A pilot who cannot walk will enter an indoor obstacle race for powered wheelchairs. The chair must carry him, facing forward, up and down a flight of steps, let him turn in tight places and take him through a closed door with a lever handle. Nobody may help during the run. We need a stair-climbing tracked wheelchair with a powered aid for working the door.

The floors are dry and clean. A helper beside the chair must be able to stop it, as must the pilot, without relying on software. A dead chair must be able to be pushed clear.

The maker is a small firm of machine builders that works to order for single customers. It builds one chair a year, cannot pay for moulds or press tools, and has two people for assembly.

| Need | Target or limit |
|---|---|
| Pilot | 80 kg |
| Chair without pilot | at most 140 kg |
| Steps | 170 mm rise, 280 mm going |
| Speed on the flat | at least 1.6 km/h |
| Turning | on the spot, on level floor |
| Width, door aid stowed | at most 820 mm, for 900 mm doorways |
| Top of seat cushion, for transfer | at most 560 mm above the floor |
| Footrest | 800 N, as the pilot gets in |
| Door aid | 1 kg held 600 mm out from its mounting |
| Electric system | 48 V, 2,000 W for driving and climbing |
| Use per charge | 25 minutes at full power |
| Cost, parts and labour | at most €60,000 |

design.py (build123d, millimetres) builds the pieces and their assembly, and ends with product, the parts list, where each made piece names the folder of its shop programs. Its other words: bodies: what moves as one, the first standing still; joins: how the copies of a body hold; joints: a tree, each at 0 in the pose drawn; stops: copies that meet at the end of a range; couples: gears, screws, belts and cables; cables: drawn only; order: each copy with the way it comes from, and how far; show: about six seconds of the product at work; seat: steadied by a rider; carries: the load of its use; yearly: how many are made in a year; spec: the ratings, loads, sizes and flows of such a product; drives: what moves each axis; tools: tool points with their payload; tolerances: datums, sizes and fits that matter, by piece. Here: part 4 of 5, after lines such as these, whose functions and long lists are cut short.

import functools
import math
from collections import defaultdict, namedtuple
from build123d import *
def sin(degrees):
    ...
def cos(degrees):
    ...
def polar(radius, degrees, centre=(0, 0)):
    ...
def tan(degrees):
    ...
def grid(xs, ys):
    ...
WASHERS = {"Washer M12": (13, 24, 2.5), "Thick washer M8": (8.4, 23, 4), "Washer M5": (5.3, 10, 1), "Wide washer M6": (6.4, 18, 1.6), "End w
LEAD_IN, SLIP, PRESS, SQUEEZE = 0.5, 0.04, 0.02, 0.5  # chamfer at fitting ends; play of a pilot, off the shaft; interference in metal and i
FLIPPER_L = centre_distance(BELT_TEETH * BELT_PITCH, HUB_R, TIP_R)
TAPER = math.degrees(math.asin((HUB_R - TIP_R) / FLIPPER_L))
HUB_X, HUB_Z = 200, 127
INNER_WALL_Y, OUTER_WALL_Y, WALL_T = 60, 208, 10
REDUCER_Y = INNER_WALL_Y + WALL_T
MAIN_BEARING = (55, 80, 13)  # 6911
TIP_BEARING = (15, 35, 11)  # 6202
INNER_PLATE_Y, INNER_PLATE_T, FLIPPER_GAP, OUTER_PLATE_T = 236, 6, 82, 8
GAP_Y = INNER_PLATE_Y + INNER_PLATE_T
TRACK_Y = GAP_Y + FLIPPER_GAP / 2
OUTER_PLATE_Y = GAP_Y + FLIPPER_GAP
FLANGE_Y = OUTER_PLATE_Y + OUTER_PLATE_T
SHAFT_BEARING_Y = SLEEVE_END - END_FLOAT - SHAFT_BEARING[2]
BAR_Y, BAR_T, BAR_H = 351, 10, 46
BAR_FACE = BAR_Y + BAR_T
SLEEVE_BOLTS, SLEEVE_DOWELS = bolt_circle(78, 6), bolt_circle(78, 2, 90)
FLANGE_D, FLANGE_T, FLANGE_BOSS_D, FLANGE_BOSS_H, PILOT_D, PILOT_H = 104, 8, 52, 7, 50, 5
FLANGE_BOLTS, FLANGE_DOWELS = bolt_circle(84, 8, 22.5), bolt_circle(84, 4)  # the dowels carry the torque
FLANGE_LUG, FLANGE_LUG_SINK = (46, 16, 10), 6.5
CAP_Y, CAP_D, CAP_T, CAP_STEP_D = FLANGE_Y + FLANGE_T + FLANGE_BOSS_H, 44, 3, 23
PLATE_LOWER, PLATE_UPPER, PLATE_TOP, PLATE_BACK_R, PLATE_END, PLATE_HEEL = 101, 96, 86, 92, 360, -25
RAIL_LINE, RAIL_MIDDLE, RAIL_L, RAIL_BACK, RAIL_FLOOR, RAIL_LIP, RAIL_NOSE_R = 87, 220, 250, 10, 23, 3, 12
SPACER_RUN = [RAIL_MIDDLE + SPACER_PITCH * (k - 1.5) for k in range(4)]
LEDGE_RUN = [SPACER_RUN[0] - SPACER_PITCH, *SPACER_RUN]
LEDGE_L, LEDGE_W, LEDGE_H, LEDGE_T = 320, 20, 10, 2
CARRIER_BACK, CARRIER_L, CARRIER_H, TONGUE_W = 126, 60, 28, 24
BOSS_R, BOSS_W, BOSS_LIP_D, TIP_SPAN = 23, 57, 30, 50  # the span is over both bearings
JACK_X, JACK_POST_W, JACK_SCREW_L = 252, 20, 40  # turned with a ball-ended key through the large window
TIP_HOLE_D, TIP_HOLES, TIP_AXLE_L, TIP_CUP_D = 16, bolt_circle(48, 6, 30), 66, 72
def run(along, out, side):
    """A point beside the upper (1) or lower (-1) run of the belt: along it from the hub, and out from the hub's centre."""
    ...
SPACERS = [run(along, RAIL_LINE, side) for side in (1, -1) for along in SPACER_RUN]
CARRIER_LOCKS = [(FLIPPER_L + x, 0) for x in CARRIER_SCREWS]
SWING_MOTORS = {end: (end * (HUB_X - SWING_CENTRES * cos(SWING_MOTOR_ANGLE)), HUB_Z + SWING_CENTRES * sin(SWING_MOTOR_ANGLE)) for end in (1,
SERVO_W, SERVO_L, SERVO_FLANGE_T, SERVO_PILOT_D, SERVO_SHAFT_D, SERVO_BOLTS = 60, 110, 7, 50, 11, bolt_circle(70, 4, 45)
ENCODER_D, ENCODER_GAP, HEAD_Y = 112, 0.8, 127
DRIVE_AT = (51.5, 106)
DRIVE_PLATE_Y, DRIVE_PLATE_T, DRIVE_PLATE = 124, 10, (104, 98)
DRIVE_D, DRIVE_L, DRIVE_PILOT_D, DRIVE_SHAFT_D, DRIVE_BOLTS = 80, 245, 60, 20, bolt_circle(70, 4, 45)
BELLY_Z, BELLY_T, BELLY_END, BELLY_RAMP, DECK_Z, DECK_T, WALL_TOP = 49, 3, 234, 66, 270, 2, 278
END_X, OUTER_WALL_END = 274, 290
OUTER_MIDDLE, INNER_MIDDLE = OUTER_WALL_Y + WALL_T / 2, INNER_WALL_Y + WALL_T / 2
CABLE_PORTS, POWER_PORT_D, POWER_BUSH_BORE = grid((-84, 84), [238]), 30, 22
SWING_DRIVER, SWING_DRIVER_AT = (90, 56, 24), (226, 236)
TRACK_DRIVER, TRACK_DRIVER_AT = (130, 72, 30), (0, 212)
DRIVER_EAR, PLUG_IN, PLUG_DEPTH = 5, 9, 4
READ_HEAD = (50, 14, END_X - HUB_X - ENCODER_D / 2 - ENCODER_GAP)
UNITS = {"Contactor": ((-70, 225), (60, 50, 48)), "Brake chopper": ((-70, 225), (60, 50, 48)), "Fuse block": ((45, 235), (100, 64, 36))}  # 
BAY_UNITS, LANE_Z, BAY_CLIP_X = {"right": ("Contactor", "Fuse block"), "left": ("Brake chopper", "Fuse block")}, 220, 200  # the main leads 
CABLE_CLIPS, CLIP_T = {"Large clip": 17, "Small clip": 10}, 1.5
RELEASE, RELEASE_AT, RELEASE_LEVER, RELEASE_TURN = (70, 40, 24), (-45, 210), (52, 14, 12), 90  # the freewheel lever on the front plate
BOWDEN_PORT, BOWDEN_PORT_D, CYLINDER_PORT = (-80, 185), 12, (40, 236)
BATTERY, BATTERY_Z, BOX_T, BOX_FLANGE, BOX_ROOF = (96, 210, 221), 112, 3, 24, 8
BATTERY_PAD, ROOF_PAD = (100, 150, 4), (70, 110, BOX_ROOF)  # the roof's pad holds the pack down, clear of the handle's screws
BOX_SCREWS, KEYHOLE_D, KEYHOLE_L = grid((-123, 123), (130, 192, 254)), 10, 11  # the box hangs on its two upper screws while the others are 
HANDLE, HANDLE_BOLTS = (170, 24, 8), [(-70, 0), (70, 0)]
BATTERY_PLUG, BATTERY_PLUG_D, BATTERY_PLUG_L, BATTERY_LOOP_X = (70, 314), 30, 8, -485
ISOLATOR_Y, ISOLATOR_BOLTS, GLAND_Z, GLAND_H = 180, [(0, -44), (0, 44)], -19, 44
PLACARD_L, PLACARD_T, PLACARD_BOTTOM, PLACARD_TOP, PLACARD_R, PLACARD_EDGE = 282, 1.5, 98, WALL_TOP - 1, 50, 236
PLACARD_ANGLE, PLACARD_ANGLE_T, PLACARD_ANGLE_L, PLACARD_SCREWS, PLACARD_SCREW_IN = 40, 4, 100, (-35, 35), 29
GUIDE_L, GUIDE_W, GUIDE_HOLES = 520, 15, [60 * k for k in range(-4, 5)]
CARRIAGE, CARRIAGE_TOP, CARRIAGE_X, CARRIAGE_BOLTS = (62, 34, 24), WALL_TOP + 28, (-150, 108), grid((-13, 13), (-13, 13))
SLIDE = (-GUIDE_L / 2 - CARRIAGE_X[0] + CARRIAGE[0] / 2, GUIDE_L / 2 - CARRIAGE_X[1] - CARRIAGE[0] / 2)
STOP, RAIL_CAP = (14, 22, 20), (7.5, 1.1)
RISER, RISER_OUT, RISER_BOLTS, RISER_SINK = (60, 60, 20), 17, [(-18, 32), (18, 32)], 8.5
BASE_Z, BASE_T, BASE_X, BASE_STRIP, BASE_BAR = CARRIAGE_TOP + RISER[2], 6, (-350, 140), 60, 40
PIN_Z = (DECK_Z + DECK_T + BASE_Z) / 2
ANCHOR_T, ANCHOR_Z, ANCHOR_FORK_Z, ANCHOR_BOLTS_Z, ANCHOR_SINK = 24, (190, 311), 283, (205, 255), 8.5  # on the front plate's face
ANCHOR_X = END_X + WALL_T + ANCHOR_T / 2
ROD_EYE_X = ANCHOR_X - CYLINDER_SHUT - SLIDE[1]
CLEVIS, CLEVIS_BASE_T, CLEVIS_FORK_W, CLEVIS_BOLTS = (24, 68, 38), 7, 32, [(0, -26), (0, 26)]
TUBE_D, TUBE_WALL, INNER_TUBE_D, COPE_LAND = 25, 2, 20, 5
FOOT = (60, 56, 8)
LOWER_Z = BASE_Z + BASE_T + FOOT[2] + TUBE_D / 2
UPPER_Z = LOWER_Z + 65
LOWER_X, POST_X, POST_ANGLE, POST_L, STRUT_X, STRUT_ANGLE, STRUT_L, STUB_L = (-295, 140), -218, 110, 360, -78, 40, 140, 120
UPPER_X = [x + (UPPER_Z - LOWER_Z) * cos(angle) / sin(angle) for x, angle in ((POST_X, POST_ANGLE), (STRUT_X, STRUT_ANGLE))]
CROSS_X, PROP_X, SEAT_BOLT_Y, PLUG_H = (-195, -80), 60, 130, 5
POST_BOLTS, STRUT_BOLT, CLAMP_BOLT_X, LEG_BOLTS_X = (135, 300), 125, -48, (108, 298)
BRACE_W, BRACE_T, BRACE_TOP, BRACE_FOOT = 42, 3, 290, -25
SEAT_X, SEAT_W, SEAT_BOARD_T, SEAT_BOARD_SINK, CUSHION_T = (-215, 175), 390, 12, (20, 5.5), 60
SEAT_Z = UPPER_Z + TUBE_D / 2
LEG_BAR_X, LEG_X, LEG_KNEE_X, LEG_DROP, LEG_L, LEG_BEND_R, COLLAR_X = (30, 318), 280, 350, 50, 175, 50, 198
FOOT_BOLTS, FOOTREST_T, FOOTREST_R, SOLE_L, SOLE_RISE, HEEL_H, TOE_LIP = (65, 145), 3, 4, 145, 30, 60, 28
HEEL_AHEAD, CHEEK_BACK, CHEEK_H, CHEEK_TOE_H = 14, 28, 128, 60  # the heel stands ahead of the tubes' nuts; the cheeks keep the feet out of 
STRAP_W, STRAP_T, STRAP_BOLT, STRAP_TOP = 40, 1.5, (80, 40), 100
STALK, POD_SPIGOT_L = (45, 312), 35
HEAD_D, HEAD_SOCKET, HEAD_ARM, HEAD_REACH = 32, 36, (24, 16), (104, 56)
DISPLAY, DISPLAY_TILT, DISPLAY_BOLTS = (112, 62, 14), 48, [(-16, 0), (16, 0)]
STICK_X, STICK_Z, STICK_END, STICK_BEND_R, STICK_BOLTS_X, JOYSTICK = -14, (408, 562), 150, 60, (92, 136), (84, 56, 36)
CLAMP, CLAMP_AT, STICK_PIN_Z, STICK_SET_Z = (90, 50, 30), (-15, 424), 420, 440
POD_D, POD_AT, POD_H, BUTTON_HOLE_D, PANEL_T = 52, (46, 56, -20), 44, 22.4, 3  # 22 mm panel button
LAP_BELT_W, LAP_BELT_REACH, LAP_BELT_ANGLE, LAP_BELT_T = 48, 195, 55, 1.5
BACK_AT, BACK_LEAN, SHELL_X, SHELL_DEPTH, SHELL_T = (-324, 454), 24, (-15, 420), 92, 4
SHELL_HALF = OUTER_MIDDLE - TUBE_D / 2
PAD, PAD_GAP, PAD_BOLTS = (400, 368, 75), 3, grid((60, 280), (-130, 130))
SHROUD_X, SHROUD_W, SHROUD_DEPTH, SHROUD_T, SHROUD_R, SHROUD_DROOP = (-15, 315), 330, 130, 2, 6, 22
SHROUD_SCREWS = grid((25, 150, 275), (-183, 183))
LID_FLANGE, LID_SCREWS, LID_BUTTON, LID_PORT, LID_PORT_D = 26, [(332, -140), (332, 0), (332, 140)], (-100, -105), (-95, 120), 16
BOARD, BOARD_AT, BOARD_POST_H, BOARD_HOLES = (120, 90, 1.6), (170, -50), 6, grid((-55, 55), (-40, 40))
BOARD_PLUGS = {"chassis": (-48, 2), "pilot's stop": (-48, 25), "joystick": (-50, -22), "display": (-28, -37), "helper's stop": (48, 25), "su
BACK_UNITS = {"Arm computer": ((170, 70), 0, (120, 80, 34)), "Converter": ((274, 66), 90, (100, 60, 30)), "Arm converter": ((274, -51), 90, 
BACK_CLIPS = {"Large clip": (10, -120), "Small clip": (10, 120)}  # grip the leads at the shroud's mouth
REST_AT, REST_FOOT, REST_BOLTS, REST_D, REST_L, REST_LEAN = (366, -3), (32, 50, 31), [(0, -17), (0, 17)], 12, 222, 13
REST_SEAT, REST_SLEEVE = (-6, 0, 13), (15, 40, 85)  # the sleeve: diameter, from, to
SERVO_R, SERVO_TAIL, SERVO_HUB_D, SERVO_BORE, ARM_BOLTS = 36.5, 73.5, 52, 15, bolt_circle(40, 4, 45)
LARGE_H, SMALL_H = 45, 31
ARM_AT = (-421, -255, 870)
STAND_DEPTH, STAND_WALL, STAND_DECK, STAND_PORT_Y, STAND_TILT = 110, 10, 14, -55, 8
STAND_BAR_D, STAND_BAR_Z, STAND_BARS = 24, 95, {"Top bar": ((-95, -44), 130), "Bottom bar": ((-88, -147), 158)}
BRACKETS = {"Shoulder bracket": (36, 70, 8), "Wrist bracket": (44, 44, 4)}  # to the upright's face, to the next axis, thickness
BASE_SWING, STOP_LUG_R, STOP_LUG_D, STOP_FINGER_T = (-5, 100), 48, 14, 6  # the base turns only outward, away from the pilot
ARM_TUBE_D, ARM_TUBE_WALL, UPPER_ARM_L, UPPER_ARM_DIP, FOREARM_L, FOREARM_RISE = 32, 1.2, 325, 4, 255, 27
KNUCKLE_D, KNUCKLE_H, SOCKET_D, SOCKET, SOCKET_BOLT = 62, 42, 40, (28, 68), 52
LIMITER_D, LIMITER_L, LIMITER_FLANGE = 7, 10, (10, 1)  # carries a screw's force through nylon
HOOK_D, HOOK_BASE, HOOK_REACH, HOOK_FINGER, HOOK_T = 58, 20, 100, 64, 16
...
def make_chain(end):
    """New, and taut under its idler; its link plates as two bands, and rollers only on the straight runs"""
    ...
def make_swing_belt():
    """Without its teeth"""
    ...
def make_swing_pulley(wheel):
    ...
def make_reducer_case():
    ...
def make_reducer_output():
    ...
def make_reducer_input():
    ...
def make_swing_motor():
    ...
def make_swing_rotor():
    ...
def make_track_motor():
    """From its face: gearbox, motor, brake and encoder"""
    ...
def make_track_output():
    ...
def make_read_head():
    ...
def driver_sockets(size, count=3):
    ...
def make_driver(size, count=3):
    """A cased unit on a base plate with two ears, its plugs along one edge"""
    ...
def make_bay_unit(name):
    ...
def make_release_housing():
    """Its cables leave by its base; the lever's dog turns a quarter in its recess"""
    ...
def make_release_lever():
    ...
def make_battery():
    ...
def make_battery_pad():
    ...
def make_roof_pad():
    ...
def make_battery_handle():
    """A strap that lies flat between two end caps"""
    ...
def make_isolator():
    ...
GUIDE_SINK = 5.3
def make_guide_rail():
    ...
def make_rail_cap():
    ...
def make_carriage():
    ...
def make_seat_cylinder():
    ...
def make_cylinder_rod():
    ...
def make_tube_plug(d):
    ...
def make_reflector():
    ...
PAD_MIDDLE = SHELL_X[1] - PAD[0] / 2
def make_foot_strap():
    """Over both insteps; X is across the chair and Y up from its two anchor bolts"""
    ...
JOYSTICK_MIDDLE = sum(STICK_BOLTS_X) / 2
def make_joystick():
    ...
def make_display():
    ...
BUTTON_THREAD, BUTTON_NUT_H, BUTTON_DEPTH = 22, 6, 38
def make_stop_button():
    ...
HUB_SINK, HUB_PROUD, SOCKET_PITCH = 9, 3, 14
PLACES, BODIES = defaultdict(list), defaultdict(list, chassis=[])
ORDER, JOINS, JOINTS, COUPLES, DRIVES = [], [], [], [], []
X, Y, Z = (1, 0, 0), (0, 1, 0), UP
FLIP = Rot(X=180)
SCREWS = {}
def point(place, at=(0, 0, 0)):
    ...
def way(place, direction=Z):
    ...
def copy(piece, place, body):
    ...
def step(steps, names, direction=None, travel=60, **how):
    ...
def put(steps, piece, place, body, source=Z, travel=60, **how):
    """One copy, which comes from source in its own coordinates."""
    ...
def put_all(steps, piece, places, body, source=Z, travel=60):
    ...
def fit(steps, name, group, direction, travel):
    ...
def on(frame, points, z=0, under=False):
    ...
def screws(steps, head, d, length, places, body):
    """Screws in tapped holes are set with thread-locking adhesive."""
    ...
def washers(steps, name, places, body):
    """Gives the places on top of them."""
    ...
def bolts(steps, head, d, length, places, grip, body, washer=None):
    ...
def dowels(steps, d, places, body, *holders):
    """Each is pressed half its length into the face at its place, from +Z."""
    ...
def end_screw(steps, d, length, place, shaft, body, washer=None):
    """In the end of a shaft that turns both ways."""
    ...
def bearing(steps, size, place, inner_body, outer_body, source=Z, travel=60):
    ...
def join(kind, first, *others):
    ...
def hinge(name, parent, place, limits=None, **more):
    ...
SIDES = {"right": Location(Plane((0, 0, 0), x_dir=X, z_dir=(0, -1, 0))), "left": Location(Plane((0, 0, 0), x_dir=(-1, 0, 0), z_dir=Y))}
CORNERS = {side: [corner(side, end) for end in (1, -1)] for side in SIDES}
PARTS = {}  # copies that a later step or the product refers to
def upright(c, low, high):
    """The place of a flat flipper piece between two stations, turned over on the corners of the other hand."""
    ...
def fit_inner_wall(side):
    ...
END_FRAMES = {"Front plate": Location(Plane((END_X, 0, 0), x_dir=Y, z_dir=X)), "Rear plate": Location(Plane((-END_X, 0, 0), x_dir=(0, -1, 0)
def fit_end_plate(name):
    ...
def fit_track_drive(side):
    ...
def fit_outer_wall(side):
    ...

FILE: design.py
def fit_flipper(c):
    flipper, track, tip, out = f"{c.name} flipper", f"{c.name} track", f"{c.name} tip", way(c.hub)
    shaft, hands = PARTS[c.name, "shaft"], ("Inner plate", "Mirrored outer plate") if c.end > 0 else ("Mirrored inner plate", "Outer plate")
    join("snap", shaft, put(ORDER, "Circlip 35", c.frame * Pos(Z=SHAFT_CLIPS[0]), flipper, travel=110))
    bearing(ORDER, "6007", c.frame * Pos(Z=SHAFT_BEARING_Y), flipper, track, travel=110)
    join("snap", shaft, put(ORDER, "Circlip 35", c.frame * Pos(Z=SHAFT_CLIPS[1]), flipper, travel=110))

    end, steps = c.frame * Pos(FLIPPER_L, 0, TRACK_Y), []
    carrier, inside = put(steps, "Tip carrier", end, flipper), TIP_SPAN / 2 - TIP_BEARING[2]
    bearing(steps, "6202", end * Pos(Z=-TIP_SPAN / 2), tip, flipper)
    put(steps, "Tip spacer", end * Pos(Z=-inside), tip)
    bearing(steps, "6202", end * Pos(Z=inside), tip, flipper)
    join("snap", carrier, put(steps, "Circlip 35 for bore", end * Pos(Z=CARRIER_GROOVE[0]), flipper))
    axle = put(steps, "Tip axle", end * Pos(Z=-TIP_AXLE_L / 2), tip, travel=70)
    wheel = put(steps, "Tip wheel", end * FLIP, tip, travel=40)
    end_screw(steps, 8, 20, end * FLIP * Pos(Z=TIP_FLOOR), axle, tip)
    hinge(tip, flipper, end if c.side == "left" else end * FLIP)

    frame = []
    put(frame, hands[0], upright(c, INNER_PLATE_Y, GAP_Y), flipper)
    put_all(frame, "Plate spacer", on(c.frame, SPACERS, GAP_Y), flipper)
    screws(frame, "button", 5, 16, on(c.frame, SPACERS, INNER_PLATE_Y, under=True), flipper)
    put(frame, "Jack post", c.frame * Pos(JACK_X, 0, GAP_Y), flipper)
    screws(frame, "button", 6, 16, on(c.frame, [(JACK_X, 0)], INNER_PLATE_Y, under=True), flipper)
    screws(frame, "set", 8, JACK_SCREW_L, [end * Pos(-CARRIER_BACK - JACK_SCREW_L, 0) * Rot(Y=-90)], flipper)
    runs = {1: Rot(Z=-TAPER), -1: Rot(Z=180 + TAPER)}
    put_all(frame, "Belt rail", [c.frame * Pos(*run(RAIL_MIDDLE, RAIL_LINE, side), TRACK_Y) * turn for side, turn in runs.items()], flipper, travel=100)
    fit(frame, f"{c.name} tip", steps, out, 100)
    screws(frame, "button", 6, 16, on(c.frame, CARRIER_LOCKS, INNER_PLATE_Y, under=True), flipper)
    put(ORDER, "Pivot bush", c.frame * Pos(Z=INNER_PLATE_Y), flipper, travel=150)
    fit(ORDER, f"{c.name} frame", frame, out, 150)

    pulley = put(ORDER, "Hub pulley", c.wheel * Pos(Z=TRACK_Y) * FLIP, track, DOWN, 130)
    belt = put(ORDER, "Track belt", upright(c, TRACK_Y, TRACK_Y), flipper, in_place="wound")  # slipped on from the side while slack
    put(ORDER, "Hub pulley", c.wheel * Pos(Z=TRACK_Y), track, travel=130)  # these two would be in the belt's way
    screws(ORDER, "cap", 6, 16, on(c.wheel, SLEEVE_BOLTS, TRACK_Y + PULLEY_SEAT), track)
    put(ORDER, "Tip wheel", end, tip, travel=40)
    end_screw(ORDER, 8, 20, end * Pos(Z=TIP_FLOOR), axle, tip)
    COUPLES.append({"follows": tip, "drive": track, "between": [wheel, pulley], "belt": belt})
    PARTS[c.name, "belt"] = belt

    plate = put(ORDER, hands[1], upright(c, OUTER_PLATE_Y, FLANGE_Y), flipper, (0, 0, c.end))
    flange, face = put(ORDER, "Hub flange", c.frame * Pos(Z=FLANGE_Y), flipper), c.frame * Pos(Z=FLANGE_Y + FLANGE_T) * Rot(Z=90 - 90 * c.end)
    join("press", shaft, flange)  # drawn on by the shaft's end screw
    screws(ORDER, "button", 6, 16, on(face, FLANGE_BOLTS[:1] + FLANGE_BOLTS[3:]) + on(c.frame, [(JACK_X, 0), *CARRIER_LOCKS], FLANGE_Y), flipper)
    dowels(ORDER, 8, on(c.frame, FLANGE_DOWELS, FLANGE_Y), flipper, flange, plate)  # once their holes are reamed through both
    put(ORDER, "Flange lug", face * Pos(*FLANGE_LUG_AT), flipper)
    screws(ORDER, "cap", 6, 20, on(face, FLANGE_BOLTS[1:3], FLANGE_LUG[2] - FLANGE_LUG_SINK), flipper)
    put(ORDER, "Plate ledge", c.frame * Pos(*run(LEDGE_RUN[2], PLATE_LOWER, -c.end), FLANGE_Y) * runs[-c.end] * Rot(Z=180), flipper)
    upper, lower = ([run(u, RAIL_LINE, side) for u in us] for side, us in ((c.end, SPACER_RUN), (-c.end, LEDGE_RUN)))
    screws(ORDER, "button", 5, 20, on(c.frame, upper, FLANGE_Y) + on(c.frame, lower[1:], FLANGE_Y + LEDGE_T), flipper)
    screws(ORDER, "button", 5, 10, on(c.frame, lower[:1], FLANGE_Y + LEDGE_T), flipper)
    put(ORDER, "Hub cap", c.frame * Pos(Z=CAP_Y), flipper)


def fit_side_bar(side):
    frame, steps = SIDES[side], []
    bar = put(steps, "Side bar", frame * Pos(0, HUB_Z, BAR_Y), "chassis")
    for c in CORNERS[side]:
        join("press", bar, bearing(steps, "6804", c.hub * Pos(Z=BAR_BEARING_Y), f"{c.name} flipper", "chassis")[1])
    fit(ORDER, f"{side} bar", steps, way(frame), 40)
    for c in CORNERS[side]:
        end_screw(ORDER, 8, 20, c.hub * Pos(Z=BAR_FACE), PARTS[c.name, "shaft"], f"{c.name} flipper", "Thick washer M8")
    put(ORDER, "Placard angle", frame * Pos(0, PLACARD_TOP, WALL_FACE) * Rot(Z=180), "chassis", travel=160)
    screws(ORDER, "cap", 5, 12, on(frame, grid(PLACARD_SCREWS, [PLACARD_ANGLE_Z]), WALL_FACE + PLACARD_ANGLE_T), "chassis")
    join("glue", bar, put(ORDER, "Placard", frame * Pos(0, PLACARD_BOTTOM, BAR_FACE + PLACARD_T) * Rot(Y=180), "chassis", DOWN, 150))  # hook-and-loop tape
    screws(ORDER, "button", 4, 6, on(Location(), grid(PLACARD_SCREWS, [way(frame)[1] * (WALL_FACE + PLACARD_SCREW_IN)]), PLACARD_TOP + PLACARD_T), "chassis")


def fit_electrics():
    front, rear = (frame * Pos(Z=WALL_T) for frame in END_FRAMES.values())
    release = front * Pos(*RELEASE_AT) * Rot(Z=90)
    unit = PARTS["release"] = [copy("Release housing", release, "chassis"), copy("Release lever", release, "freewheel")]
    step(ORDER, unit, way(front), 40)
    screws(ORDER, "cap", 4, 10, on(front, RELEASE_SCREWS, 3), "chassis")
    hinge("freewheel", "chassis", release, [0, RELEASE_TURN], holds_by=unit)
    join("press", PARTS["Front plate"], put(ORDER, "Cable bush", front * Pos(*CYLINDER_PORT) * FLIP, "chassis", DOWN))
    for x, y in grid((1, -1), (1, -1)):
        put(ORDER, "Deck", Pos(Z=DECK_Z + DECK_T * (x != y)) * Rot(Z=90 - 90 * x) * (Location() if x == y else FLIP), "chassis", (0, 0, x * y))
        screws(ORDER, "button", 5, 10, on(Location(), [(x * a, y * b) for a, b in DECK_SCREWS], DECK_Z + DECK_T), "chassis")
    join("press", PARTS["Rear plate"], *put_all(ORDER, "Power bush", on(rear, REAR_PORTS, -WALL_T), "chassis"))
    put(ORDER, "Isolator", rear * Pos(*ISOLATOR_ON_PLATE), "chassis")
    screws(ORDER, "cap", 4, 12, on(rear, shifted(ISOLATOR_BOLTS, ISOLATOR_ON_PLATE), 5), "chassis")
    steps, handle = [], Pos(-END_X - WALL_T - BOX_DEPTH / 2, 0, BOX_Z + BOX_HALF_H) * Rot(Z=90)
    box = put(steps, "Battery box", rear * Pos(0, BOX_Z, BOX_DEPTH) * Rot(Y=180), "chassis")
    put(steps, "Battery handle", handle, "chassis")
    screws(steps, "button", 5, 8, on(handle, HANDLE_BOLTS, -BOX_T, under=True), "chassis")
    join("glue", box, put(steps, "Roof pad", Pos(BATTERY_X, 0, BATTERY_Z + BATTERY[2]), "chassis", X, 130))
    put(steps, "Battery", Pos(BATTERY_X, 0, BATTERY_MIDDLE), "chassis", X, 130)
    join("glue", PARTS["Rear plate"], put(ORDER, "Battery pad", rear * Pos(0, DECK_Z - BATTERY_PAD[1] / 2), "chassis"))
    fit(ORDER, "battery", steps, way(rear), 60)
    screws(ORDER, "cap", 5, 12, on(rear, BOX_SCREWS, BOX_T), "chassis")


def across(x, y, z, side):
    """A screw's place, its head toward this side of the chair."""
    return Pos(x, y, z) * Rot(X=-90 * side)


def fit_slide():
    """The right rail is set straight; the left one is tightened last, as the bolted seat is run along it."""
    for side in (-1, 1):
        frame = Pos(0, side * OUTER_MIDDLE, WALL_TOP)
        rail = put(ORDER, "Guide rail", frame, "chassis")
        screws(ORDER, "cap", 4, 16, on(frame, grid(GUIDE_HOLES, [0]), GUIDE_W - GUIDE_SINK), "chassis")
        join("press", rail, *put_all(ORDER, "Rail cap", on(frame, grid(GUIDE_HOLES, [0]), GUIDE_W), "chassis"))
        for x, end in zip(CARRIAGE_X, (-1, 1)):
            PARTS["carriage", end] = put(ORDER, "Carriage", frame * Pos(x, 0), "seat", (end, 0, 0), 200)
            PARTS["stop", end] = put(ORDER, "Rail stop", frame * Pos(end * STOP_X, 0), "chassis")
        screws(ORDER, "cap", 5, 30, on(frame, grid((-STOP_X, STOP_X), [0]), STOP[2]), "chassis")
        risers = [Pos(x, side * OUTER_MIDDLE, CARRIAGE_TOP) * Rot(Z=90 + 90 * side) for x in CARRIAGE_X]
        put_all(ORDER, "Riser", risers, "seat")
        screws(ORDER, "cap", 4, 16, [place for riser in risers for place in on(riser, CARRIAGE_BOLTS, RISER[2] - RISER_SINK)], "seat")
    anchor = END_FRAMES["Front plate"] * Pos(0, ANCHOR_Z[0], WALL_T) * Rot(Z=90)
    put(ORDER, "Cylinder anchor", anchor, "chassis")
    screws(ORDER, "cap", 8, 25, on(anchor, ANCHOR_BOLTS, ANCHOR_T - ANCHOR_SINK), "chassis")
    clevis, steps = Pos(ROD_EYE_X, 0, BASE_Z) * FLIP, []
    put(steps, "Seat base", Pos(Z=BASE_Z), "seat")
    put(steps, "Clevis", clevis, "seat")
    bolts(steps, "cap", 5, 20, on(clevis, CLEVIS_BOLTS, CLEVIS_BASE_T), CLEVIS_BASE_T + BASE_T, "seat")
    cylinder = [copy("Seat cylinder", Pos(ANCHOR_X, 0, PIN_Z) * Rot(Y=-90), "chassis"), copy("Cylinder rod", Pos(ROD_EYE_X, 0, PIN_Z) * Rot(Y=90), "seat")]
    step(steps, cylinder, [0, 0, -1], 60)
    bolts(steps, "cap", 8, 45, [across(ROD_EYE_X, -CLEVIS_FORK_W / 2, PIN_Z, -1)], CLEVIS_FORK_W, "seat")
    fit(ORDER, "seat base", steps, [0, 0, 1], 80)
    bolts(ORDER, "cap", 8, 45, [across(ANCHOR_X, -CLEVIS_FORK_W / 2, PIN_Z, -1)], CLEVIS_FORK_W, "chassis")
    JOINTS.append({"name": "seat", "type": "slide", "on": "chassis", "moves": "seat", "at": [0, 0, CARRIAGE_TOP], "axis": list(X), "range": list(SLIDE)})
    DRIVES.append({"joint": "seat", "by": cylinder, "rated": 1500, "peak": 2000, "speed": 20, "brake": True})  # a self-locking lead screw in place of a brake


def side_view(side):
    """The plane of one side of the seat frame: X forward, Y up, Z to the right."""
    return Pos(0, side * OUTER_MIDDLE) * SIDES["right"]


def strut(side):
    return side_view(side) * Pos(STRUT_X, LOWER_Z) * Rot(Z=STRUT_ANGLE)


def weld_liners(steps, tube, frame, table, piece="Frame liner"):
    """One through each hole of the table, in a tube at this place."""
    places = [frame * Location(Plane(at, z_dir=row.along)) * Rot(Y=-90) for row in table for at in row.points]
    join("weld", tube, *put_all(steps, piece, places, "seat", (-1, 0, 0), 30))


def tie(steps, piece, tube, place, body):
    join("tie", tube, put(steps, piece, place, body, in_place="tied"))
    PARTS.setdefault(piece, []).append(place * Pos(sum(TIES[piece]) / 2, 0))


def weld_frame_side(side):
    """TIG-welded in a jig."""
    frame, steps = side_view(side), []
    rail = put(steps, "Lower rail", frame * Pos(LOWER_X[0], LOWER_Z), "seat")
    feet = put_all(steps, "Frame foot", [Pos(x, side * OUTER_MIDDLE, BASE_Z + BASE_T) * Rot(Z=90 + 90 * side) for x in CARRIAGE_X], "seat", DOWN)
    post = put(steps, "Back post", frame * Pos(POST_X, LOWER_Z) * Rot(Z=POST_ANGLE), "seat", X)
    front = put(steps, "Front strut", strut(side), "seat", X)
    upper = put(steps, "Upper rail", frame * Pos(UPPER_X[0], UPPER_Z), "seat", Y, 320)
    stub = put(steps, "Rear stub", frame * Pos(UPPER_X[0], UPPER_Z) * Rot(Z=180), "seat", X)
    brace = put(steps, "Side brace", frame * Pos(*BRACE_CORNER, -BRACE_T / 2), "seat", Z)
    join("weld", rail, *feet, post, front)
    join("weld", upper, post, front, brace)
    join("weld", post, stub, brace)
    for tube, name in ((post, "Back post"), (upper, "Upper rail")):
        weld_liners(steps, tube, PLACES[name][-1], tube_holes(TUBES[name]))
    PARTS["tubes", side] = rail, post, stub, upper
    return steps


def fit_seat():
    steps = weld_frame_side(-1)
    cross = put_all(steps, "Cross tube", [Pos(x, -OUTER_MIDDLE, UPPER_Z) * Rot(Z=90) for x in CROSS_X], "seat", X)
    for tube, place in zip(cross, PLACES["Cross tube"]):
        weld_liners(steps, tube, place, tube_holes(TUBES["Cross tube"]))
    low_cross = put(steps, "Cross tube", Pos(PROP_X, -OUTER_MIDDLE, LOWER_Z) * Rot(Z=90), "seat", X)  # its holes vent the two seat posts
    posts = [Location(Plane((PROP_X, side * SEAT_BOLT_Y, LOWER_Z), x_dir=Z, z_dir=X)) for side in (-1, 1)]
    seat_posts = put_all(steps, "Seat post", posts, "seat", X)
    join("weld", low_cross, *seat_posts)
    fit(steps, "left frame side", weld_frame_side(1), list(Y), 60)
    for tube, place in zip(seat_posts, posts):
        join("press", tube, put(steps, "Tube plug", place * Pos(TUBES["Seat post"].length, 0) * Rot(Y=90), "seat", travel=20))
    for side in (-1, 1):
        rail, post, stub, upper = PARTS["tubes", side]
        join("weld", upper, *cross)
        join("weld", rail, low_cross)
        for tube, name in ((rail, "Lower rail"), (post, "Back post"), (stub, "Rear stub")):
            place = PLACES[name][-1 if side > 0 else 0] * (Rot(Y=-90) if tube == rail else Pos(TUBES[name].length, 0) * Rot(Y=90))
            join("press", tube, put(steps, "Tube plug", place, "seat", travel=20))
    join("clamp", PARTS["tubes", -1][2], put(steps, "Reflector", side_view(-1) * Pos(UPPER_X[0] - STUB_L + 20, UPPER_Z) * Rot(Y=-90), "seat"))

    right = side_view(-1)
    stalk = put(steps, "Stalk", strut(-1) * Pos(STALK[0], 0), "seat", X)
    put(steps, "Post clamp", right * Pos(*CLAMP_AT, TUBE_D / 2), "seat")
    screws(steps, "button", 6, 40, on(right, CLAMP_BOLTS, -TUBE_D / 2, under=True), "seat")
    stick = right * Pos(STICK_X, STICK_Z[0], TUBE_D / 2 + CLAMP_SOCKET_Z)
    holder = []
    post = put(holder, "Joystick post", stick, "seat")
    weld_liners(holder, post, stick, STICK_HOLES[:1], "Post liner")
    join("press", post, put(holder, "Post plug", stick * Pos(*STICK_PATH[-1]) * Rot(Y=90), "seat", travel=20))
    fit(steps, "joystick holder", holder, list(Z), 60)
    screws(steps, "button", 6, 12, on(right, CLAMP_SCREWS[:1], TUBE_D / 2 + CLAMP[2]), "seat")  # pins the post against turning
    screws(steps, "set", 6, 6, on(right, CLAMP_SCREWS[1:], TUBE_D / 2 + CLAMP_SOCKET_Z + INNER_TUBE_D / 2 + 6), "seat")
    stick_y = point(stick)[1]
    put(steps, "Joystick", Pos(JOYSTICK_MIDDLE, stick_y, STICK_Z[1] + INNER_TUBE_D / 2), "seat")
    screws(steps, "button", 5, 30, on(Location(), grid(STICK_BOLTS_X, [stick_y]), STICK_Z[1] - INNER_TUBE_D / 2, under=True), "seat")
    head = right * Pos(*polar(STALK[1], STRUT_ANGLE, (STRUT_X, LOWER_Z)))
    put(steps, "Stalk head", head, "seat", (*polar(1, STRUT_ANGLE), 0))
    bolts(steps, "button", 6, 40, [strut(-1) * Pos(STALK[1] - HEAD_SOCKET / 2, 0, HEAD_D / 2)], HEAD_D, "seat")
    put(steps, "Display", head * Location(DISPLAY_SEAT), "seat")
    screws(steps, "button", 4, 20, on(head * Location(DISPLAY_SEAT), DISPLAY_BOLTS, -HEAD_ARM[1], under=True), "seat")
    pod = side_view(1) * Pos(*polar(STRUT_L, STRUT_ANGLE, (STRUT_X, LOWER_Z)))
    put(steps, "Stop pod", pod, "seat", (*polar(1, STRUT_ANGLE), 0))
    bolts(steps, "button", 6, 35, [strut(1) * Pos(STRUT_BOLT, 0, TUBE_D / 2)], TUBE_D, "seat")
    fit_stop_button(steps, pod * Location(POD_TOP))

    legs = []
    heel_x, heel_z = polar(LEG_L, -LEG_DROP, (LEG_KNEE_X, LOWER_Z))
    heel = Pos(heel_x, 0, heel_z) * Rot(Y=-SOLE_RISE) * Pos(HEEL_AHEAD, 0)
    PARTS["footrest"] = put(legs, "Footrest", heel, "seat")
    put(legs, "Foot strap", heel * Location(Plane((STRAP_BOLT[0], 0, STRAP_BOLT[1]), x_dir=Y, z_dir=X)), "seat", Y, 120)
    for side in (-1, 1):
        knee, leg = side_view(side) * Pos(LEG_KNEE_X, LOWER_Z), []
        tube = put(leg, "Leg tube", knee, "seat")
        weld_liners(leg, tube, knee, LEG_HOLES[1:])
        join("press", tube, put(leg, "Tube plug", knee * Rot(Z=-LEG_DROP) * Pos(LEG_L, 0) * Rot(Y=90), "seat", travel=20))
        bolts(legs, "button", 5, 12, [heel * across(STRAP_BOLT[0], side * FOOTREST_HALF, STRAP_BOLT[1], side)], FOOTREST_T + STRAP_T, "seat")
        fit(legs, "left leg" if side > 0 else "right leg", leg, [0, side, 0], 60)
        bolts(legs, "button", 6, 35, [heel * across(x, side * (FOOTREST_HALF + TUBE_D), z, side) for x, z in FOOTREST_BOLTS], TUBE_D + FOOTREST_T, "seat")
    for side in (-1, 1):
        bar = put(legs, "Leg bar", side_view(side) * Pos(LEG_BAR_X[0], LOWER_Z), "seat", (-1, 0, 0))
        bolts(legs, "button", 6, 35, [across(LEG_BOLTS_X[1], side * (OUTER_MIDDLE + TUBE_D / 2), LOWER_Z, side)], TUBE_D, "seat")
        join("clamp", bar, put(legs, "Collar", side_view(side) * Pos(COLLAR_X, LOWER_Z) * Rot(Y=-90), "seat", travel=200))
    fit(steps, "leg rest", legs, list(X), 140)
    for side in (-1, 1):
        bolts(steps, "button", 6, 35, [across(LEG_BOLTS_X[0], side * (OUTER_MIDDLE + TUBE_D / 2), LOWER_Z, side)], TUBE_D, "seat")
    fit(ORDER, "seat frame", steps, [0, 0, 1], 160)
    screws(ORDER, "cap", 6, 30, on(Location(), BASE_BOLTS, BASE_Z + BASE_T + FOOT[2]), "seat")
    for side in (-1, 1):
        for x in RAIL_TIES_X:
            tie(ORDER, "Rail tie", PARTS["tubes", side][0], Location(Plane((x, side * OUTER_MIDDLE, LOWER_Z), x_dir=(0, -side * cos(RAIL_TIE_ANGLE), sin(RAIL_TIE_ANGLE)), z_dir=X)), "seat")
    tie(ORDER, "Stalk tie", stalk, strut(-1) * Location(Plane((STALK_TIE, 0, 0), x_dir=Z, z_dir=X)), "seat")
    board, floor = put(ORDER, "Seat board", Pos(Z=SEAT_Z), "seat", X, 600), SEAT_BOARD_T - SEAT_BOARD_SINK[1]
    seats = washers(ORDER, "Wide washer M6", on(Location(), SEAT_BOLTS, SEAT_Z + floor), "seat")
    bolts(ORDER, "button", 6, 40, seats, WASHERS["Wide washer M6"][2] + floor + TUBE_D, "seat")
    PARTS["cushion"] = put(ORDER, "Seat cushion", Pos(SEAT_MIDDLE, 0, SEAT_Z + SEAT_BOARD_T), "seat", X, 600)
    join("glue", board, PARTS["cushion"])  # hook-and-loop tape


def fit_stop_button(steps, panel):
    put(steps, "Stop button", panel, "seat")
    put(steps, "Button nut", panel * Pos(Z=-PANEL_T) * FLIP, "seat")


BACK = Location(Plane((BACK_AT[0], 0, BACK_AT[1]), x_dir=(-sin(BACK_LEAN), 0, cos(BACK_LEAN)), z_dir=(cos(BACK_LEAN), 0, sin(BACK_LEAN))))
LID = BACK * Location(Plane((SHROUD_X[1], 0, 0), x_dir=DOWN, z_dir=X))
BOARD_FRAME = BACK * Pos(*BOARD_AT, -BOARD_POST_H) * FLIP
UNIT_FRAMES = {name: BACK * Pos(*at) * FLIP * Rot(Z=turn) for name, (at, turn, _) in BACK_UNITS.items()}
STAND = Pos(ARM_AT[0], -SHELL_HALF, ARM_AT[2]) * SIDES["right"]


def fit_back():
    put(ORDER, "Back shell", BACK, "seat", DOWN, 120)
    belt = Pos(POST_BOLTS_AT[0][0], 0, POST_BOLTS_AT[0][1]) * Location(Plane((0, 0, 0), x_dir=(0, -1, 0), z_dir=(-sin(LAP_BELT_ANGLE), 0, cos(LAP_BELT_ANGLE))))
    put(ORDER, "Lap belt", belt, "seat", Y, 200)
    for side in (-1, 1):
        for (x, z), anchor in zip(POST_BOLTS_AT, (LAP_BELT_T, 0)):  # heads outside, where a raised flipper passes
            bolts(ORDER, "button", 6, 40, [across(x, side * (SHELL_HALF + TUBE_D + anchor), z, side)], SHELL_T + TUBE_D + anchor, "seat")
    foot, steps = BACK * Pos(*REST_AT) * FLIP, []
    post = foot * Location(Plane(REST_SEAT, z_dir=REST_WAY))
    socket = put(steps, "Rest foot", foot, "seat")
    rest = put(steps, "Rest rod", post, "seat")
    join("press", rest, put(steps, "Rest sleeve", post * Pos(Z=REST_SLEEVE[1]), "seat", travel=REST_L))
    PARTS["fork"] = copy("Rest fork", CRADLE, "seat")
    step(steps, [PARTS["fork"]], way(post), 40)
    join("glue", rest, socket, PARTS["fork"])
    fit(ORDER, "arm rest", steps, way(foot), 100)
    screws(ORDER, "button", 5, 16, on(foot, REST_BOLTS, -SHELL_T, under=True), "seat")
    steps = []
    PARTS["stand"] = put(steps, "Arm stand", STAND, "seat")
    for name, (_, length) in STAND_BARS.items():
        seat = STAND * Location(STAND_BAR_SEATS[name])
        put(steps, name, seat, "seat", DOWN, length + 20)
        screws(steps, "button", 6, 16, washers(steps, "Wide washer M6", [seat * Pos(Z=length + STAND_BAR_FLOOR)], "seat"), "seat")
    fit_arm(steps)
    fit(ORDER, "arm", steps, list(Z), 400)
    bolts(ORDER, "button", 6, 25, on(STAND, STAND_BOLTS_AT, -SHELL_T, under=True), SHELL_T + STAND_WALL, "seat", "Wide washer M6")
    put(ORDER, "Back pad", BACK * Pos(PAD_MIDDLE, 0, SHELL_T + PAD_GAP), "seat", path=[way(BACK, (0, 0, 90)), [0, 0, 600]])
    screws(ORDER, "button", 5, 12, on(BACK, PAD_BOLTS, under=True), "seat")

    put_all(ORDER, "Board spacer", on(BOARD_FRAME, BOARD_HOLES, -BOARD_POST_H), "seat")
    put(ORDER, "Control board", BOARD_FRAME, "seat")
    screws(ORDER, "cap", 3, 12, on(BOARD_FRAME, BOARD_HOLES, BOARD[2]), "seat")
    for name, frame in UNIT_FRAMES.items():
        put(ORDER, name, frame, "seat")
    screws(ORDER, "button", 4, 8, on(BACK, BACK_EARS, -3, under=True), "seat")
    for name, at in BACK_CLIPS.items():
        put(ORDER, name, BACK * Pos(*at) * FLIP, "seat")
    screws(ORDER, "button", 4, 6, on(BACK, CLIP_SCREWS, -2, under=True), "seat")
    steps = []
    join("snap", put(steps, "Shroud lid", LID, "seat"), put(steps, "Lid grommet", LID * Pos(-LID_PORT[0], LID_PORT[1]), "seat"))
    fit_stop_button(steps, LID * Pos(-LID_BUTTON[1], LID_BUTTON[0], PANEL_T))
    fit(ORDER, "lid", steps, way(LID, X), 60)
    screws(ORDER, "button", 4, 8, on(BACK, LID_SCREWS, -PANEL_T, under=True), "seat")
    put(ORDER, "Rear shroud", BACK * Pos(Z=-SHROUD_DEPTH), "seat", DOWN, 100)
    screws(ORDER, "button", 4, 6, on(BACK, SHROUD_SCREWS, -SHROUD_T, under=True), "seat")


ARM_SERVOS = {"Medium": (LARGE_H, 8, 20, 180), "Large": (LARGE_H, 16, 38, 90), "Small": (SMALL_H, 4, 7, 190)}  # height, rated and peak N m, degrees a second


def servo_screws(steps, face, body, thickness=None):
    """Through a bracket of this thickness, or else through limiters in a nylon piece."""
    if not thickness:
        put_all(steps, "Limiter", on(face, ARM_BOLTS), body, Z, 45)
    grip = thickness or LIMITER_L
    screws(steps, "cap", 5, grip + 6, on(face, ARM_BOLTS, grip), body)


def arm_joint(steps, name, parent, model, foot, tail, limits, turn=0, thickness=None, **more):
    """A servo on the face foot, screwed from behind; gives the face of its hub."""
    height, rated, peak, speed = ARM_SERVOS[model]
    hub = foot * Pos(Z=height) * Rot(Z=turn)
    servo = [copy(f"{model} servo", foot * Rot(Z=tail), parent), copy(f"{model} servo hub", hub, name)]
    step(steps, [*servo, copy(f"{model} servo lamp", foot * Rot(Z=tail), parent)], way(foot), 25)
    servo_screws(steps, foot * FLIP, parent, thickness)
    hinge(name, parent, hub, limits, **more)
    DRIVES.append({"joint": name, "by": servo, "rated": rated, "peak": peak, "speed": speed, "brake": False})
    PARTS[name] = foot * Rot(Z=tail), height
    return hub


def arm_bracket(steps, name, hub, body, finger=False):
    """Its upright stands on the hub's -X side; gives the upright's face."""
    face, axis, thickness = BRACKETS[name]
    PARTS[name] = put(steps, name, hub * Pos(-face, 0) * Rot(Z=-90), body)
    if finger:
        PARTS["finger"] = put(steps, "Stop finger", hub * Pos(Z=thickness), body)
    servo_screws(steps, hub, body, thickness + finger * STOP_FINGER_T)
    return hub * Pos(-face, 0, axis) * Rot(Y=-90)


def arm_tube(steps, name, knuckle, far, far_place, body):
    near_name = put(steps, "Tube knuckle", knuckle, body)
    servo_screws(steps, knuckle, body)
    place = knuckle * Pos(SOCKET[0], 0, KNUCKLE_H / 2) * Rot(X=90)
    tube, far_name = put(steps, name, place, body, X), copy(far, far_place, body)
    if name == "Upper arm":
        ring = knuckle * Location(Plane((UPPER_ARM_L - PAD_BACK, 0, KNUCKLE_H / 2), x_dir=Z, z_dir=X))
        rest = put(steps, "Forearm rest", ring, body, travel=120)
        PARTS["pad"] = put(steps, "Rubber pad", ring * Location(PAD_SEAT) * FLIP, body, DOWN, 10)
        join("glue", rest, tube, PARTS["pad"])
    PARTS[name] = near_name, tube
    step(steps, [far_name], way(knuckle, X), 60)
    join("glue", tube, near_name, far_name)  # epoxy takes up the play
    bolts(steps, "button", 5, 50, on(place, grid(TUBES[name].bolts, [0]), SOCKET_D / 2), SOCKET_D, body)
    tie(steps, "Arm tie", tube, knuckle * Location(Plane((ARM_TIE, 0, KNUCKLE_H / 2), x_dir=Z, z_dir=X)), body)

def fit_arm(steps):
    """Folded, it lies across behind the back. It rises there, turns outward and reaches forward over the top, so it never stands or falls over the pilot."""
    hub = arm_joint(steps, "arm base", "seat", "Medium", Pos(*ARM_AT), 0, list(BASE_SWING), after={"shoulder": -45})  # the fork holds it until the shoulder has risen
    face = arm_bracket(steps, "Shoulder bracket", hub, "arm base", finger=True)
    join("press", PARTS["Shoulder bracket"], put(steps, "Cable bush", face * FLIP, "arm base", travel=15))
    join("press", PARTS["finger"], put(steps, "Cable bush", hub * Pos(Z=BRACKETS["Shoulder bracket"][2]), "arm base", travel=15))
    knuckle = arm_joint(steps, "shoulder", "arm base", "Large", face, -90, [-175, 0], 90 + UPPER_ARM_DIP, BRACKETS["Shoulder bracket"][2])
    elbow = knuckle * Pos(UPPER_ARM_L, 0, KNUCKLE_H) * Rot(Y=180)
    arm_tube(steps, "Upper arm", knuckle, "Tube knuckle", elbow, "shoulder")
    knuckle = arm_joint(steps, "elbow", "shoulder", "Medium", elbow * FLIP, 90, [0, 200], ELBOW_FOLD)
    end = Vector(point(knuckle, (FOREARM_L, 0, KNUCKLE_H / 2)))
    cap = Pos(end - WRIST_TUBE.origin)
    arm_tube(steps, "Forearm", knuckle, "Wrist cap", cap, "elbow")
    hub = arm_joint(steps, "wrist", "elbow", "Small", cap * FLIP, -90, [-120, 10], after={"elbow": 60})  # the controller waits for the elbow to unfold
    face = arm_bracket(steps, "Wrist bracket", hub, "wrist")
    join("press", PARTS["Wrist bracket"], put(steps, "Cable bush", hub, "wrist", travel=15))
    hub = arm_joint(steps, "hook", "wrist", "Small", face, 90, [-180, 180], thickness=BRACKETS["Wrist bracket"][2])
    PARTS["hook piece"] = put(steps, "Door hook", hub * Rot(Z=180), "hook")
    servo_screws(steps, hub, "hook")
    PARTS["hook tip"] = point(hub, (-HOOK_FINGER / 2, 0, HOOK_REACH - HOOK_T))


def assemble():
    put(ORDER, "Belly pan", Pos(Z=BELLY_Z - BELLY_T), "chassis")
    for side in SIDES:
        fit_inner_wall(side)
    for name in END_FRAMES:
        fit_end_plate(name)
    for side in SIDES:
        fit_track_drive(side)
    for side in SIDES:
        fit_outer_wall(side)
    fit_electrics()
    fit_slide()
    fit_seat()
    fit_back()
    for side in SIDES:
        for c in CORNERS[side]:
            fit_flipper(c)
        fit_side_bar(side)


assemble()


def copies(name, piece):
    return [place * piece for place in PLACES[name]]


def screw_copies(name):
    return copies(name, make_screw(*SCREWS[name]))


# ================= Wiring =================
def lead(d, *route):
    """A cable along corners that it rounds at four diameters; each corner lies on the body named last before it."""
    corners, through = [], []
    for item in route:
        if isinstance(item, str):
            body = item
        else:
            corners.append((body, Vector(*item)))
    ways = [(b - a).normalized() for (_, a), (_, b) in zip(corners, corners[1:])]
    for (body, at), before, after in zip(corners, [ways[0], *ways], [*ways, ways[-1]]):
        half = before.get_angle(after) / 2
        setback, bulge = max(4 * d * tan(half), d * (half > 1)), 4 * d * (1 / cos(half) - 1)
        middle = [(at + (after - before).normalized() * bulge, (before + after).normalized())] if half > 25 else []
        for place, direction in ((at - before * setback, before), *middle, (at + after * setback, after)):
            if not through or (place - Vector(*through[-1][1])).dot(direction) > d:
                through.append([body, [round(value, 1) for value in place], [round(value, 4) for value in direction]])
    return {"d": d, "finish": "black rubber", "through": through}


def points(frame, *corners):
    return [point(frame, at) for at in corners]


def in_side(side, d, *corners):
    return lead(d, "chassis", *points(SIDES[side], *corners))


UNIT_ENDS = {name: (x - size[0] / 2, x + size[0] / 2) for name, ((x, _), size) in UNITS.items()}
UNIT_FACES = {name: OUTER_WALL_Y - size[2] for name, (_, size) in UNITS.items()}
LANE_Y, REAR_FACE = OUTER_WALL_Y - CABLE_CLIPS["Large clip"] / 2 - CLIP_T, -END_X - WALL_T


def bay_leads(side):
    """Between an inner and an outer wall, in that side's frame"""
    run, ends, face = functools.partial(in_side, side), UNIT_ENDS["Fuse block"], UNIT_FACES["Fuse block"]
    (phases, z), (brake, _), (signal, _), (feed, _) = shifted(driver_sockets(TRACK_DRIVER, 4), TRACK_DRIVER_AT)
    y, tail_y, tail_z = REDUCER_Y + TRACK_DRIVER[2] - PLUG_DEPTH, DRIVE_L - DRIVE_PLATE_Y - 10, DRIVE_AT[1] + DRIVE_D / 2 - 5
    to_driver = lambda d, x, to: run(d, (x, z, face), (x, z, face - 14), (to, z, y + 16), (to, z, y))
    leads = [
        *[run(8, (UNIT_ENDS["Contactor"][1], LANE_Z + k, 190), (ends[0], LANE_Z + k, 190)) for k in (-8, 8)],
        *[to_driver(4.5, feed + 20 + k, feed + k) for k in (-2.5, 2.5)], to_driver(6, signal + 16, signal),
        *[run(4.5, (phases + k, z, y), (phases + k, z, 122), (k - DRIVE_AT[0], 170, tail_y), (k - DRIVE_AT[0], tail_z, tail_y)) for k in (-5, 0, 5)],
        run(6, (brake, z, y), (brake, z, 128), (14 - DRIVE_AT[0], 165, tail_y), (14 - DRIVE_AT[0], tail_z - 3, tail_y))]
    y = REDUCER_Y + SWING_DRIVER[2] - PLUG_DEPTH
    (head, z), (motor, _), (feed, _) = shifted(driver_sockets(SWING_DRIVER), SWING_DRIVER_AT)
    for end, (motor_x, motor_z) in SWING_MOTORS.items():
        mirrored = lambda d, *corners: run(d, *[(end * x, *rest) for x, *rest in corners])
        leads += [
            mirrored(9, (end * ends[end > 0], 259, 190), (feed, 259, 190), (feed, z, y)),
            mirrored(9, (motor, z, y), (motor, z - 6, 144), (end * motor_x + SERVO_W / 2 + 6, motor_z, 144)),
            mirrored(3, (head, z, y), (head, z, 110), (head, 215, 110), (261, 180, HEAD_Y), (261, HUB_Z + READ_HEAD[0] / 2 - 2 * DRIVER_EAR, HEAD_Y))]
    return leads


def release_cable(side):
    """A Bowden cable from a track motor's brake, between the inner walls, to the freewheel lever"""
    (x, z), (y, lever_z), k = BOWDEN_PORT, RELEASE_AT, way(SIDES[side])[1]
    start = points(SIDES[side], (-DRIVE_AT[0] - 17.5, DRIVE_AT[1] + 30, 93), (x, z, 93), (x, z, 4))
    return lead(5, "chassis", *start, (160, 4 * k, z), (205, 4 * k - 6, lever_z), (250, y + 3 * k, lever_z), (END_X + WALL_T, y + 3 * k, lever_z))


def supply_leads():
    plug, (port_x, port_z), fuse = (BATTERY_X - BATTERY[0] / 2 - BATTERY_PLUG_L, -BATTERY_PLUG[0], BATTERY_PLUG[1]), CABLE_PORTS[1], UNIT_FACES["Fuse block"]
    gland, (y, z) = (-ISOLATOR_Y, LANE_Z + GLAND_Z), CYLINDER_PORT
    return [
        lead(18, "chassis", plug, (BATTERY_LOOP_X, *plug[1:]), (BATTERY_LOOP_X, *gland), (REAR_FACE - GLAND_H, *gland)),
        *[in_side("right", 8, *[(x, LANE_Z + k, y) for x, y in ((REAR_FACE, ISOLATOR_Y), (-262, ISOLATOR_Y), (-226, LANE_Y), (UNIT_ENDS["Contactor"][0], LANE_Y))]) for k in (-4.1, 4.1)],
        *[lead(8, "chassis", (k - port_x, -UNIT_FACES["Contactor"], port_z - 3), (k - port_x, fuse, port_z - 3)) for k in (-4.2, 4.2)],
        in_side("right", 4, (UNIT_ENDS["Contactor"][1], 242, 190), (UNIT_ENDS["Fuse block"][0], 242, 190)),
        lead(6, "chassis", (-port_x, fuse, port_z + 6), (-port_x, 0, port_z + 6), (port_x - 4, 0, port_z + 4), (port_x - 4, -fuse, port_z + 4)),
        lead(6, "chassis", (port_x + 4, -fuse, port_z - 2), (port_x + 4, 8, z), (190, 8, z), (245, y, z), (312, y, z), (312, y, PIN_Z), (ANCHOR_X - 18, y, PIN_Z))]


def seat_leads():
    """From the control board, the converters and the arm's computer, under the shroud"""
    def board(name, height):
        return points(BOARD_FRAME, (*BOARD_PLUGS[name], BOARD[2]), (*BOARD_PLUGS[name], height))

    def unit(name, k, height):
        size = BACK_UNITS[name][2]
        return points(UNIT_FRAMES[name], *[(*driver_sockets(size)[k], z) for z in (size[2] - PLUG_DEPTH, height)])

    def clip(name, across, out, below, above):
        """Two corners in line with a clip's eye, the upper one first."""
        x, y = BACK_CLIPS[name]
        return points(BACK, *[(x + along, y + across, -CABLE_CLIPS[name] / 2 - CLIP_T - out) for along in (above, -below)])

    def rail(side, lift):
        ties = [point(place) for place in PARTS["Rail tie"] if side * place.position.Y > 0]
        return [(x, ties[0][1], ties[0][2] + lift) for x in (RAIL_TIES_X[0] - 22, RAIL_TIES_X[-1] + 22)]

    def service_loop(d, k, *end):
        """Hangs slack between the seat and the left fuse block."""
        z = LANE_Z - 4.1 * k
        return lead(d, "seat", *end, *clip("Large clip", 4 * k, 2, 30, 38), point(BACK, (-62, 4 * k - 136, -34)),
                    "chassis", (-390 - 5 * k, 168 - 5 * k, z), (-335, ISOLATOR_Y, z), (-262, ISOLATOR_Y, z), (-226, LANE_Y, z), (-UNIT_ENDS["Fuse block"][1], LANE_Y, z))

    def to_arm(d, k, *start):
        x, y = LID_PORT
        return lead(d, "seat", *start, *points(LID, (-x, y + 3 * k, -36), (-x, y + 3 * k, 85 - 4 * k)), (-548 - 4 * k, -246 - 4 * k, 790 - 4 * k), *socket("arm base", -1, 60 + 4 * k, 2.9 * k)[::-1])

    stick, display = PLACES["Joystick"][0], PLACES["Display"][0]
    pilot, helper = PLACES["Stop button"]
    return [
        service_loop(8, 1, *board("chassis", 85)),
        service_loop(7, -1, *unit("Arm converter", 2, 72), point(BACK, (110, -126, -112))),
        lead(5, "seat", *unit("Converter", 0, 62), point(BACK, (150, 140, -62)), *clip("Small clip", 0, 2.5, 44, 70), point(BACK, (-62, 134, -34)),
             "chassis", (-350, -ISOLATOR_Y + 20, LANE_Z + 30), (REAR_FACE - 30, -ISOLATOR_Y + 20, LANE_Z + 30)),
        lead(5, "seat", *unit("Converter", 2, 72), *board("supply", 70)[::-1]),
        lead(4, "seat", *unit("Converter", 1, 56), *unit("Arm computer", 1, 56)[::-1]),
        lead(5, "seat", *board("pilot's stop", 36), point(BACK, (75, -120, -4.3)), *clip("Large clip", 0, -5, 45, 45)[1:], *rail(1, 0), (45, 198, 378),
             *points(pilot, (0, 0, -85), (0, 0, -BUTTON_DEPTH))),
        lead(5, "seat", *board("helper's stop", 95), *points(helper, (0, 0, -65), (0, 0, -BUTTON_DEPTH))),
        lead(4, "seat", *board("joystick", 30), *clip("Small clip", 2.1, -2, 40, 56), *rail(-1, 2.1), (45, -198, 386), (45, -256, 386), *points(stick, (-69, -17, 18), (-JOYSTICK[0] / 2, -7, 18))),
        lead(4, "seat", *board("display", 42), *clip("Small clip", -2.1, -2, 48, 36), *rail(-1, -2.1), (66, -198, 378), (72, -226, 440),
             *points(PARTS["Stalk tie"][0], (0, 0, -22), (0, 0, 25)), (150, -232, 518), *points(display, (-40, -22, -34), (-40, -22, 0))),
        lead(4, "seat", *board("computer", 50), *unit("Arm computer", 0, 54)[::-1]),
        to_arm(6, -1, *unit("Arm converter", 0, 100)), to_arm(5, 1, *unit("Arm computer", 2, 95))]


def socket(joint, k, out, lift=0):
    """One of the two sockets in a servo's tail, and a corner straight out from it."""
    frame, height = PARTS[joint]
    return points(frame, *[(x, k * SOCKET_PITCH / 2, (height - HUB_PROUD) / 2 + lift) for x in (PLUG_DEPTH - SERVO_TAIL, -SERVO_TAIL - out)])


def on_axis(joint, *heights):
    return points(PARTS[joint][0], *[(0, 0, z) for z in heights])


def arm_leads():
    """From servo to servo, through the hollow axes, where they twist."""
    upper, fore = (points(place, (0, 0, -25), (0, 0, 25)) for place in PARTS["Arm tie"])
    return [
        lead(6, "seat", *socket("arm base", 1, 42), point(PARTS["arm base"][0], (-SERVO_TAIL - 50, 0, STAND_PORT_Y)), *on_axis("arm base", STAND_PORT_Y),
             "arm base", *on_axis("arm base", 78), (-400, -215, 1015), (-420, -135, 1000), *socket("shoulder", -1, 46)[::-1]),
        lead(6, "arm base", *socket("shoulder", 1, 26), (-425, -155, 975), *on_axis("shoulder", -40),
             "shoulder", *on_axis("shoulder", 112), *upper, (-540, -30, 935), (-505, 40, 850), *socket("elbow", -1, 52)[::-1]),
        lead(6, "shoulder", *socket("elbow", 1, 30), (-478, 72, 862), *on_axis("elbow", -66),
             "elbow", *on_axis("elbow", 116), (-646, 10, 992), *fore, (-646, -140, 1074), (-622, -248, 1052), *socket("wrist", -1, 24)[::-1]),
        lead(6, "elbow", *socket("wrist", 1, 30), point(PARTS["wrist"][0], (-SERVO_TAIL - 30, 0, -54)), *on_axis("wrist", -54),
             "wrist", *on_axis("wrist", 75), (-576, -58, 975), *socket("hook", -1, 30)[::-1])]


if __name__ == "__main__":
    assembly = Compound(children=[
        *copies("Belly pan", make_belly_pan()),  # Belly pan
        *copies("Inner wall", make_inner_wall()),  # Inner wall
        *copies("Dowel 5", make_dowel(5)),  # Dowel 5
        *copies("Dowel 6", make_dowel(6)),  # Dowel 6
        *copies("Dowel 8", make_dowel(8)),  # Dowel 8
        *copies("Diamond pin", make_diamond_pin(8)),  # Diamond pin
        *copies("Reducer case", make_reducer_case()),  # Reducer case
        *copies("Reducer output", make_reducer_output()),  # Reducer output
        *copies("Reducer input", make_reducer_input()),  # Reducer input
        *copies("Hub flange", make_hub_flange()),  # Hub flange
        *copies("Encoder ring", make_ring(FLANGE_D + 0.1, ENCODER_D, FLANGE_T - 1)),  # Encoder ring
        *copies("Swing motor", make_swing_motor()),  # Swing motor
        *copies("Swing rotor", make_swing_rotor()),  # Swing rotor
        *copies("Washer M5", make_ring(*WASHERS["Washer M5"])),  # Washer M5
        *copies("Lock nut M5", make_nut(5)),  # Lock nut M5
        *copies("Reducer pulley", make_swing_pulley(0)),  # Reducer pulley
        *copies("Motor pulley", make_swing_pulley(1)),  # Motor pulley
        *copies("Swing belt", make_swing_belt()),  # Swing belt
        *copies("Track driver", make_driver(TRACK_DRIVER, 4)),  # Track driver
        *copies("Front plate", make_front_plate()),  # Front plate
        *copies("Swing driver", make_driver(SWING_DRIVER)),  # Swing driver
        *copies("Read head", make_read_head()),  # Read head
        *copies("Rear plate", make_rear_plate()),  # Rear plate
        *copies("Drive plate", make_drive_plate()),  # Drive plate
        *copies("Track motor", make_track_motor()),  # Track motor
        *copies("Track motor shaft", make_track_output()),  # Track motor shaft
        *copies("Drive sprocket", make_drive_sprocket()),  # Drive sprocket
        *copies("End washer M6", make_ring(*WASHERS["End washer M6"])),  # End washer M6
        *copies("Drive post", make_drive_post()),  # Drive post
        *copies("Outer wall", make_outer_wall()),  # Outer wall
        *copies("Bearing housing", make_bearing_housing()),  # Bearing housing
        *copies("Bearing 6911 inner", make_bearing_ring(MAIN_BEARING, outer=False)),  # Bearing 6911 inner
        *copies("Bearing 6911 outer", make_bearing_ring(MAIN_BEARING, outer=True)),  # Bearing 6911 outer
        *copies("Bearing spacer", make_bearing_spacer()),  # Bearing spacer
        *copies("Sleeve spacer", make_sleeve_spacer()),  # Sleeve spacer
        *copies("Circlip 80", make_circlip("80")),  # Circlip 80
        *copies("Drive sleeve", make_drive_sleeve()),  # Drive sleeve
        *copies("Sprocket spacer", make_sprocket_spacer()),  # Sprocket spacer
        *copies("Sleeve key", make_sleeve_key()),  # Sleeve key
        *copies("Hub sprocket", make_hub_sprocket()),  # Hub sprocket
        *copies("Circlip 55", make_circlip("55")),  # Circlip 55
        *copies("Idler stud", make_idler_stud()),  # Idler stud
        *copies("Washer M12", make_ring(*WASHERS["Washer M12"])),  # Washer M12
        *copies("Chain idler", make_chain_idler()),  # Chain idler
        *copies("Short chain", make_chain(1)),  # Short chain
        *copies("Long chain", make_chain(-1)),  # Long chain
        *copies("Release housing", make_release_housing()),  # Release housing
        *copies("Release lever", make_release_lever()),  # Release lever
        *copies("Deck", make_deck()),  # Deck
        *copies("Contactor", make_bay_unit("Contactor")),  # Contactor
        *copies("Fuse block", make_bay_unit("Fuse block")),  # Fuse block
        *copies("Brake chopper", make_bay_unit("Brake chopper")),  # Brake chopper
        *copies("Power bush", make_ring(POWER_BUSH_BORE, POWER_PORT_D + SQUEEZE, WALL_T)),  # Power bush
        *copies("Isolator", make_isolator()),  # Isolator
        *copies("Battery box", make_battery_box()),  # Battery box
        *copies("Battery handle", make_battery_handle()),  # Battery handle
        *copies("Roof pad", make_roof_pad()),  # Roof pad
        *copies("Battery", make_battery()),  # Battery
        *copies("Battery pad", make_battery_pad()),  # Battery pad
        *copies("Guide rail", make_guide_rail()),  # Guide rail
        *copies("Rail cap", make_rail_cap()),  # Rail cap
        *copies("Carriage", make_carriage()),  # Carriage
        *copies("Rail stop", make_rail_stop()),  # Rail stop
        *copies("Riser", make_riser()),  # Riser
        *copies("Cylinder anchor", make_cylinder_anchor()),  # Cylinder anchor
        *copies("Clevis", make_clevis()),  # Clevis
        *copies("Seat base", make_seat_base()),  # Seat base
        *copies("Seat cylinder", make_seat_cylinder()),  # Seat cylinder
        *copies("Cylinder rod", make_cylinder_rod()),  # Cylinder rod
        *copies("Lock nut M8", make_nut(8)),  # Lock nut M8
        *copies("Lower rail", make_lower_rail()),  # Lower rail
        *copies("Frame foot", make_frame_foot()),  # Frame foot
        *copies("Back post", make_back_post()),  # Back post
        *copies("Front strut", make_front_strut()),  # Front strut
        *copies("Upper rail", make_upper_rail()),  # Upper rail
        *copies("Rear stub", make_rear_stub()),  # Rear stub
        *copies("Side brace", make_side_brace()),  # Side brace
        *copies("Frame liner", make_frame_liner()),  # Frame liner
        *copies("Cross tube", make_cross_tube()),  # Cross tube
        *copies("Seat post", make_seat_post()),  # Seat post
        *copies("Tube plug", make_tube_plug(TUBE_D)),  # Tube plug
        *copies("Reflector", make_reflector()),  # Reflector
        *copies("Stalk", make_stalk()),  # Stalk
        *copies("Post clamp", make_post_clamp()),  # Post clamp
        *copies("Joystick post", make_joystick_post()),  # Joystick post
        *copies("Post liner", make_post_liner()),  # Post liner
        *copies("Post plug", make_tube_plug(INNER_TUBE_D)),  # Post plug
        *copies("Joystick", make_joystick()),  # Joystick
        *copies("Stalk head", make_stalk_head()),  # Stalk head
        *copies("Lock nut M6", make_nut(6)),  # Lock nut M6
        *copies("Display", make_display()),  # Display
        *copies("Stop pod", make_stop_pod()),  # Stop pod
        *copies("Stop button", make_stop_button()),  # Stop button
        *copies("Button nut", make_ring(BUTTON_THREAD, 29, BUTTON_NUT_H)),  # Button nut
        *copies("Footrest", make_footrest()),  # Footrest
        *copies("Foot strap", make_foot_strap()),  # Foot strap
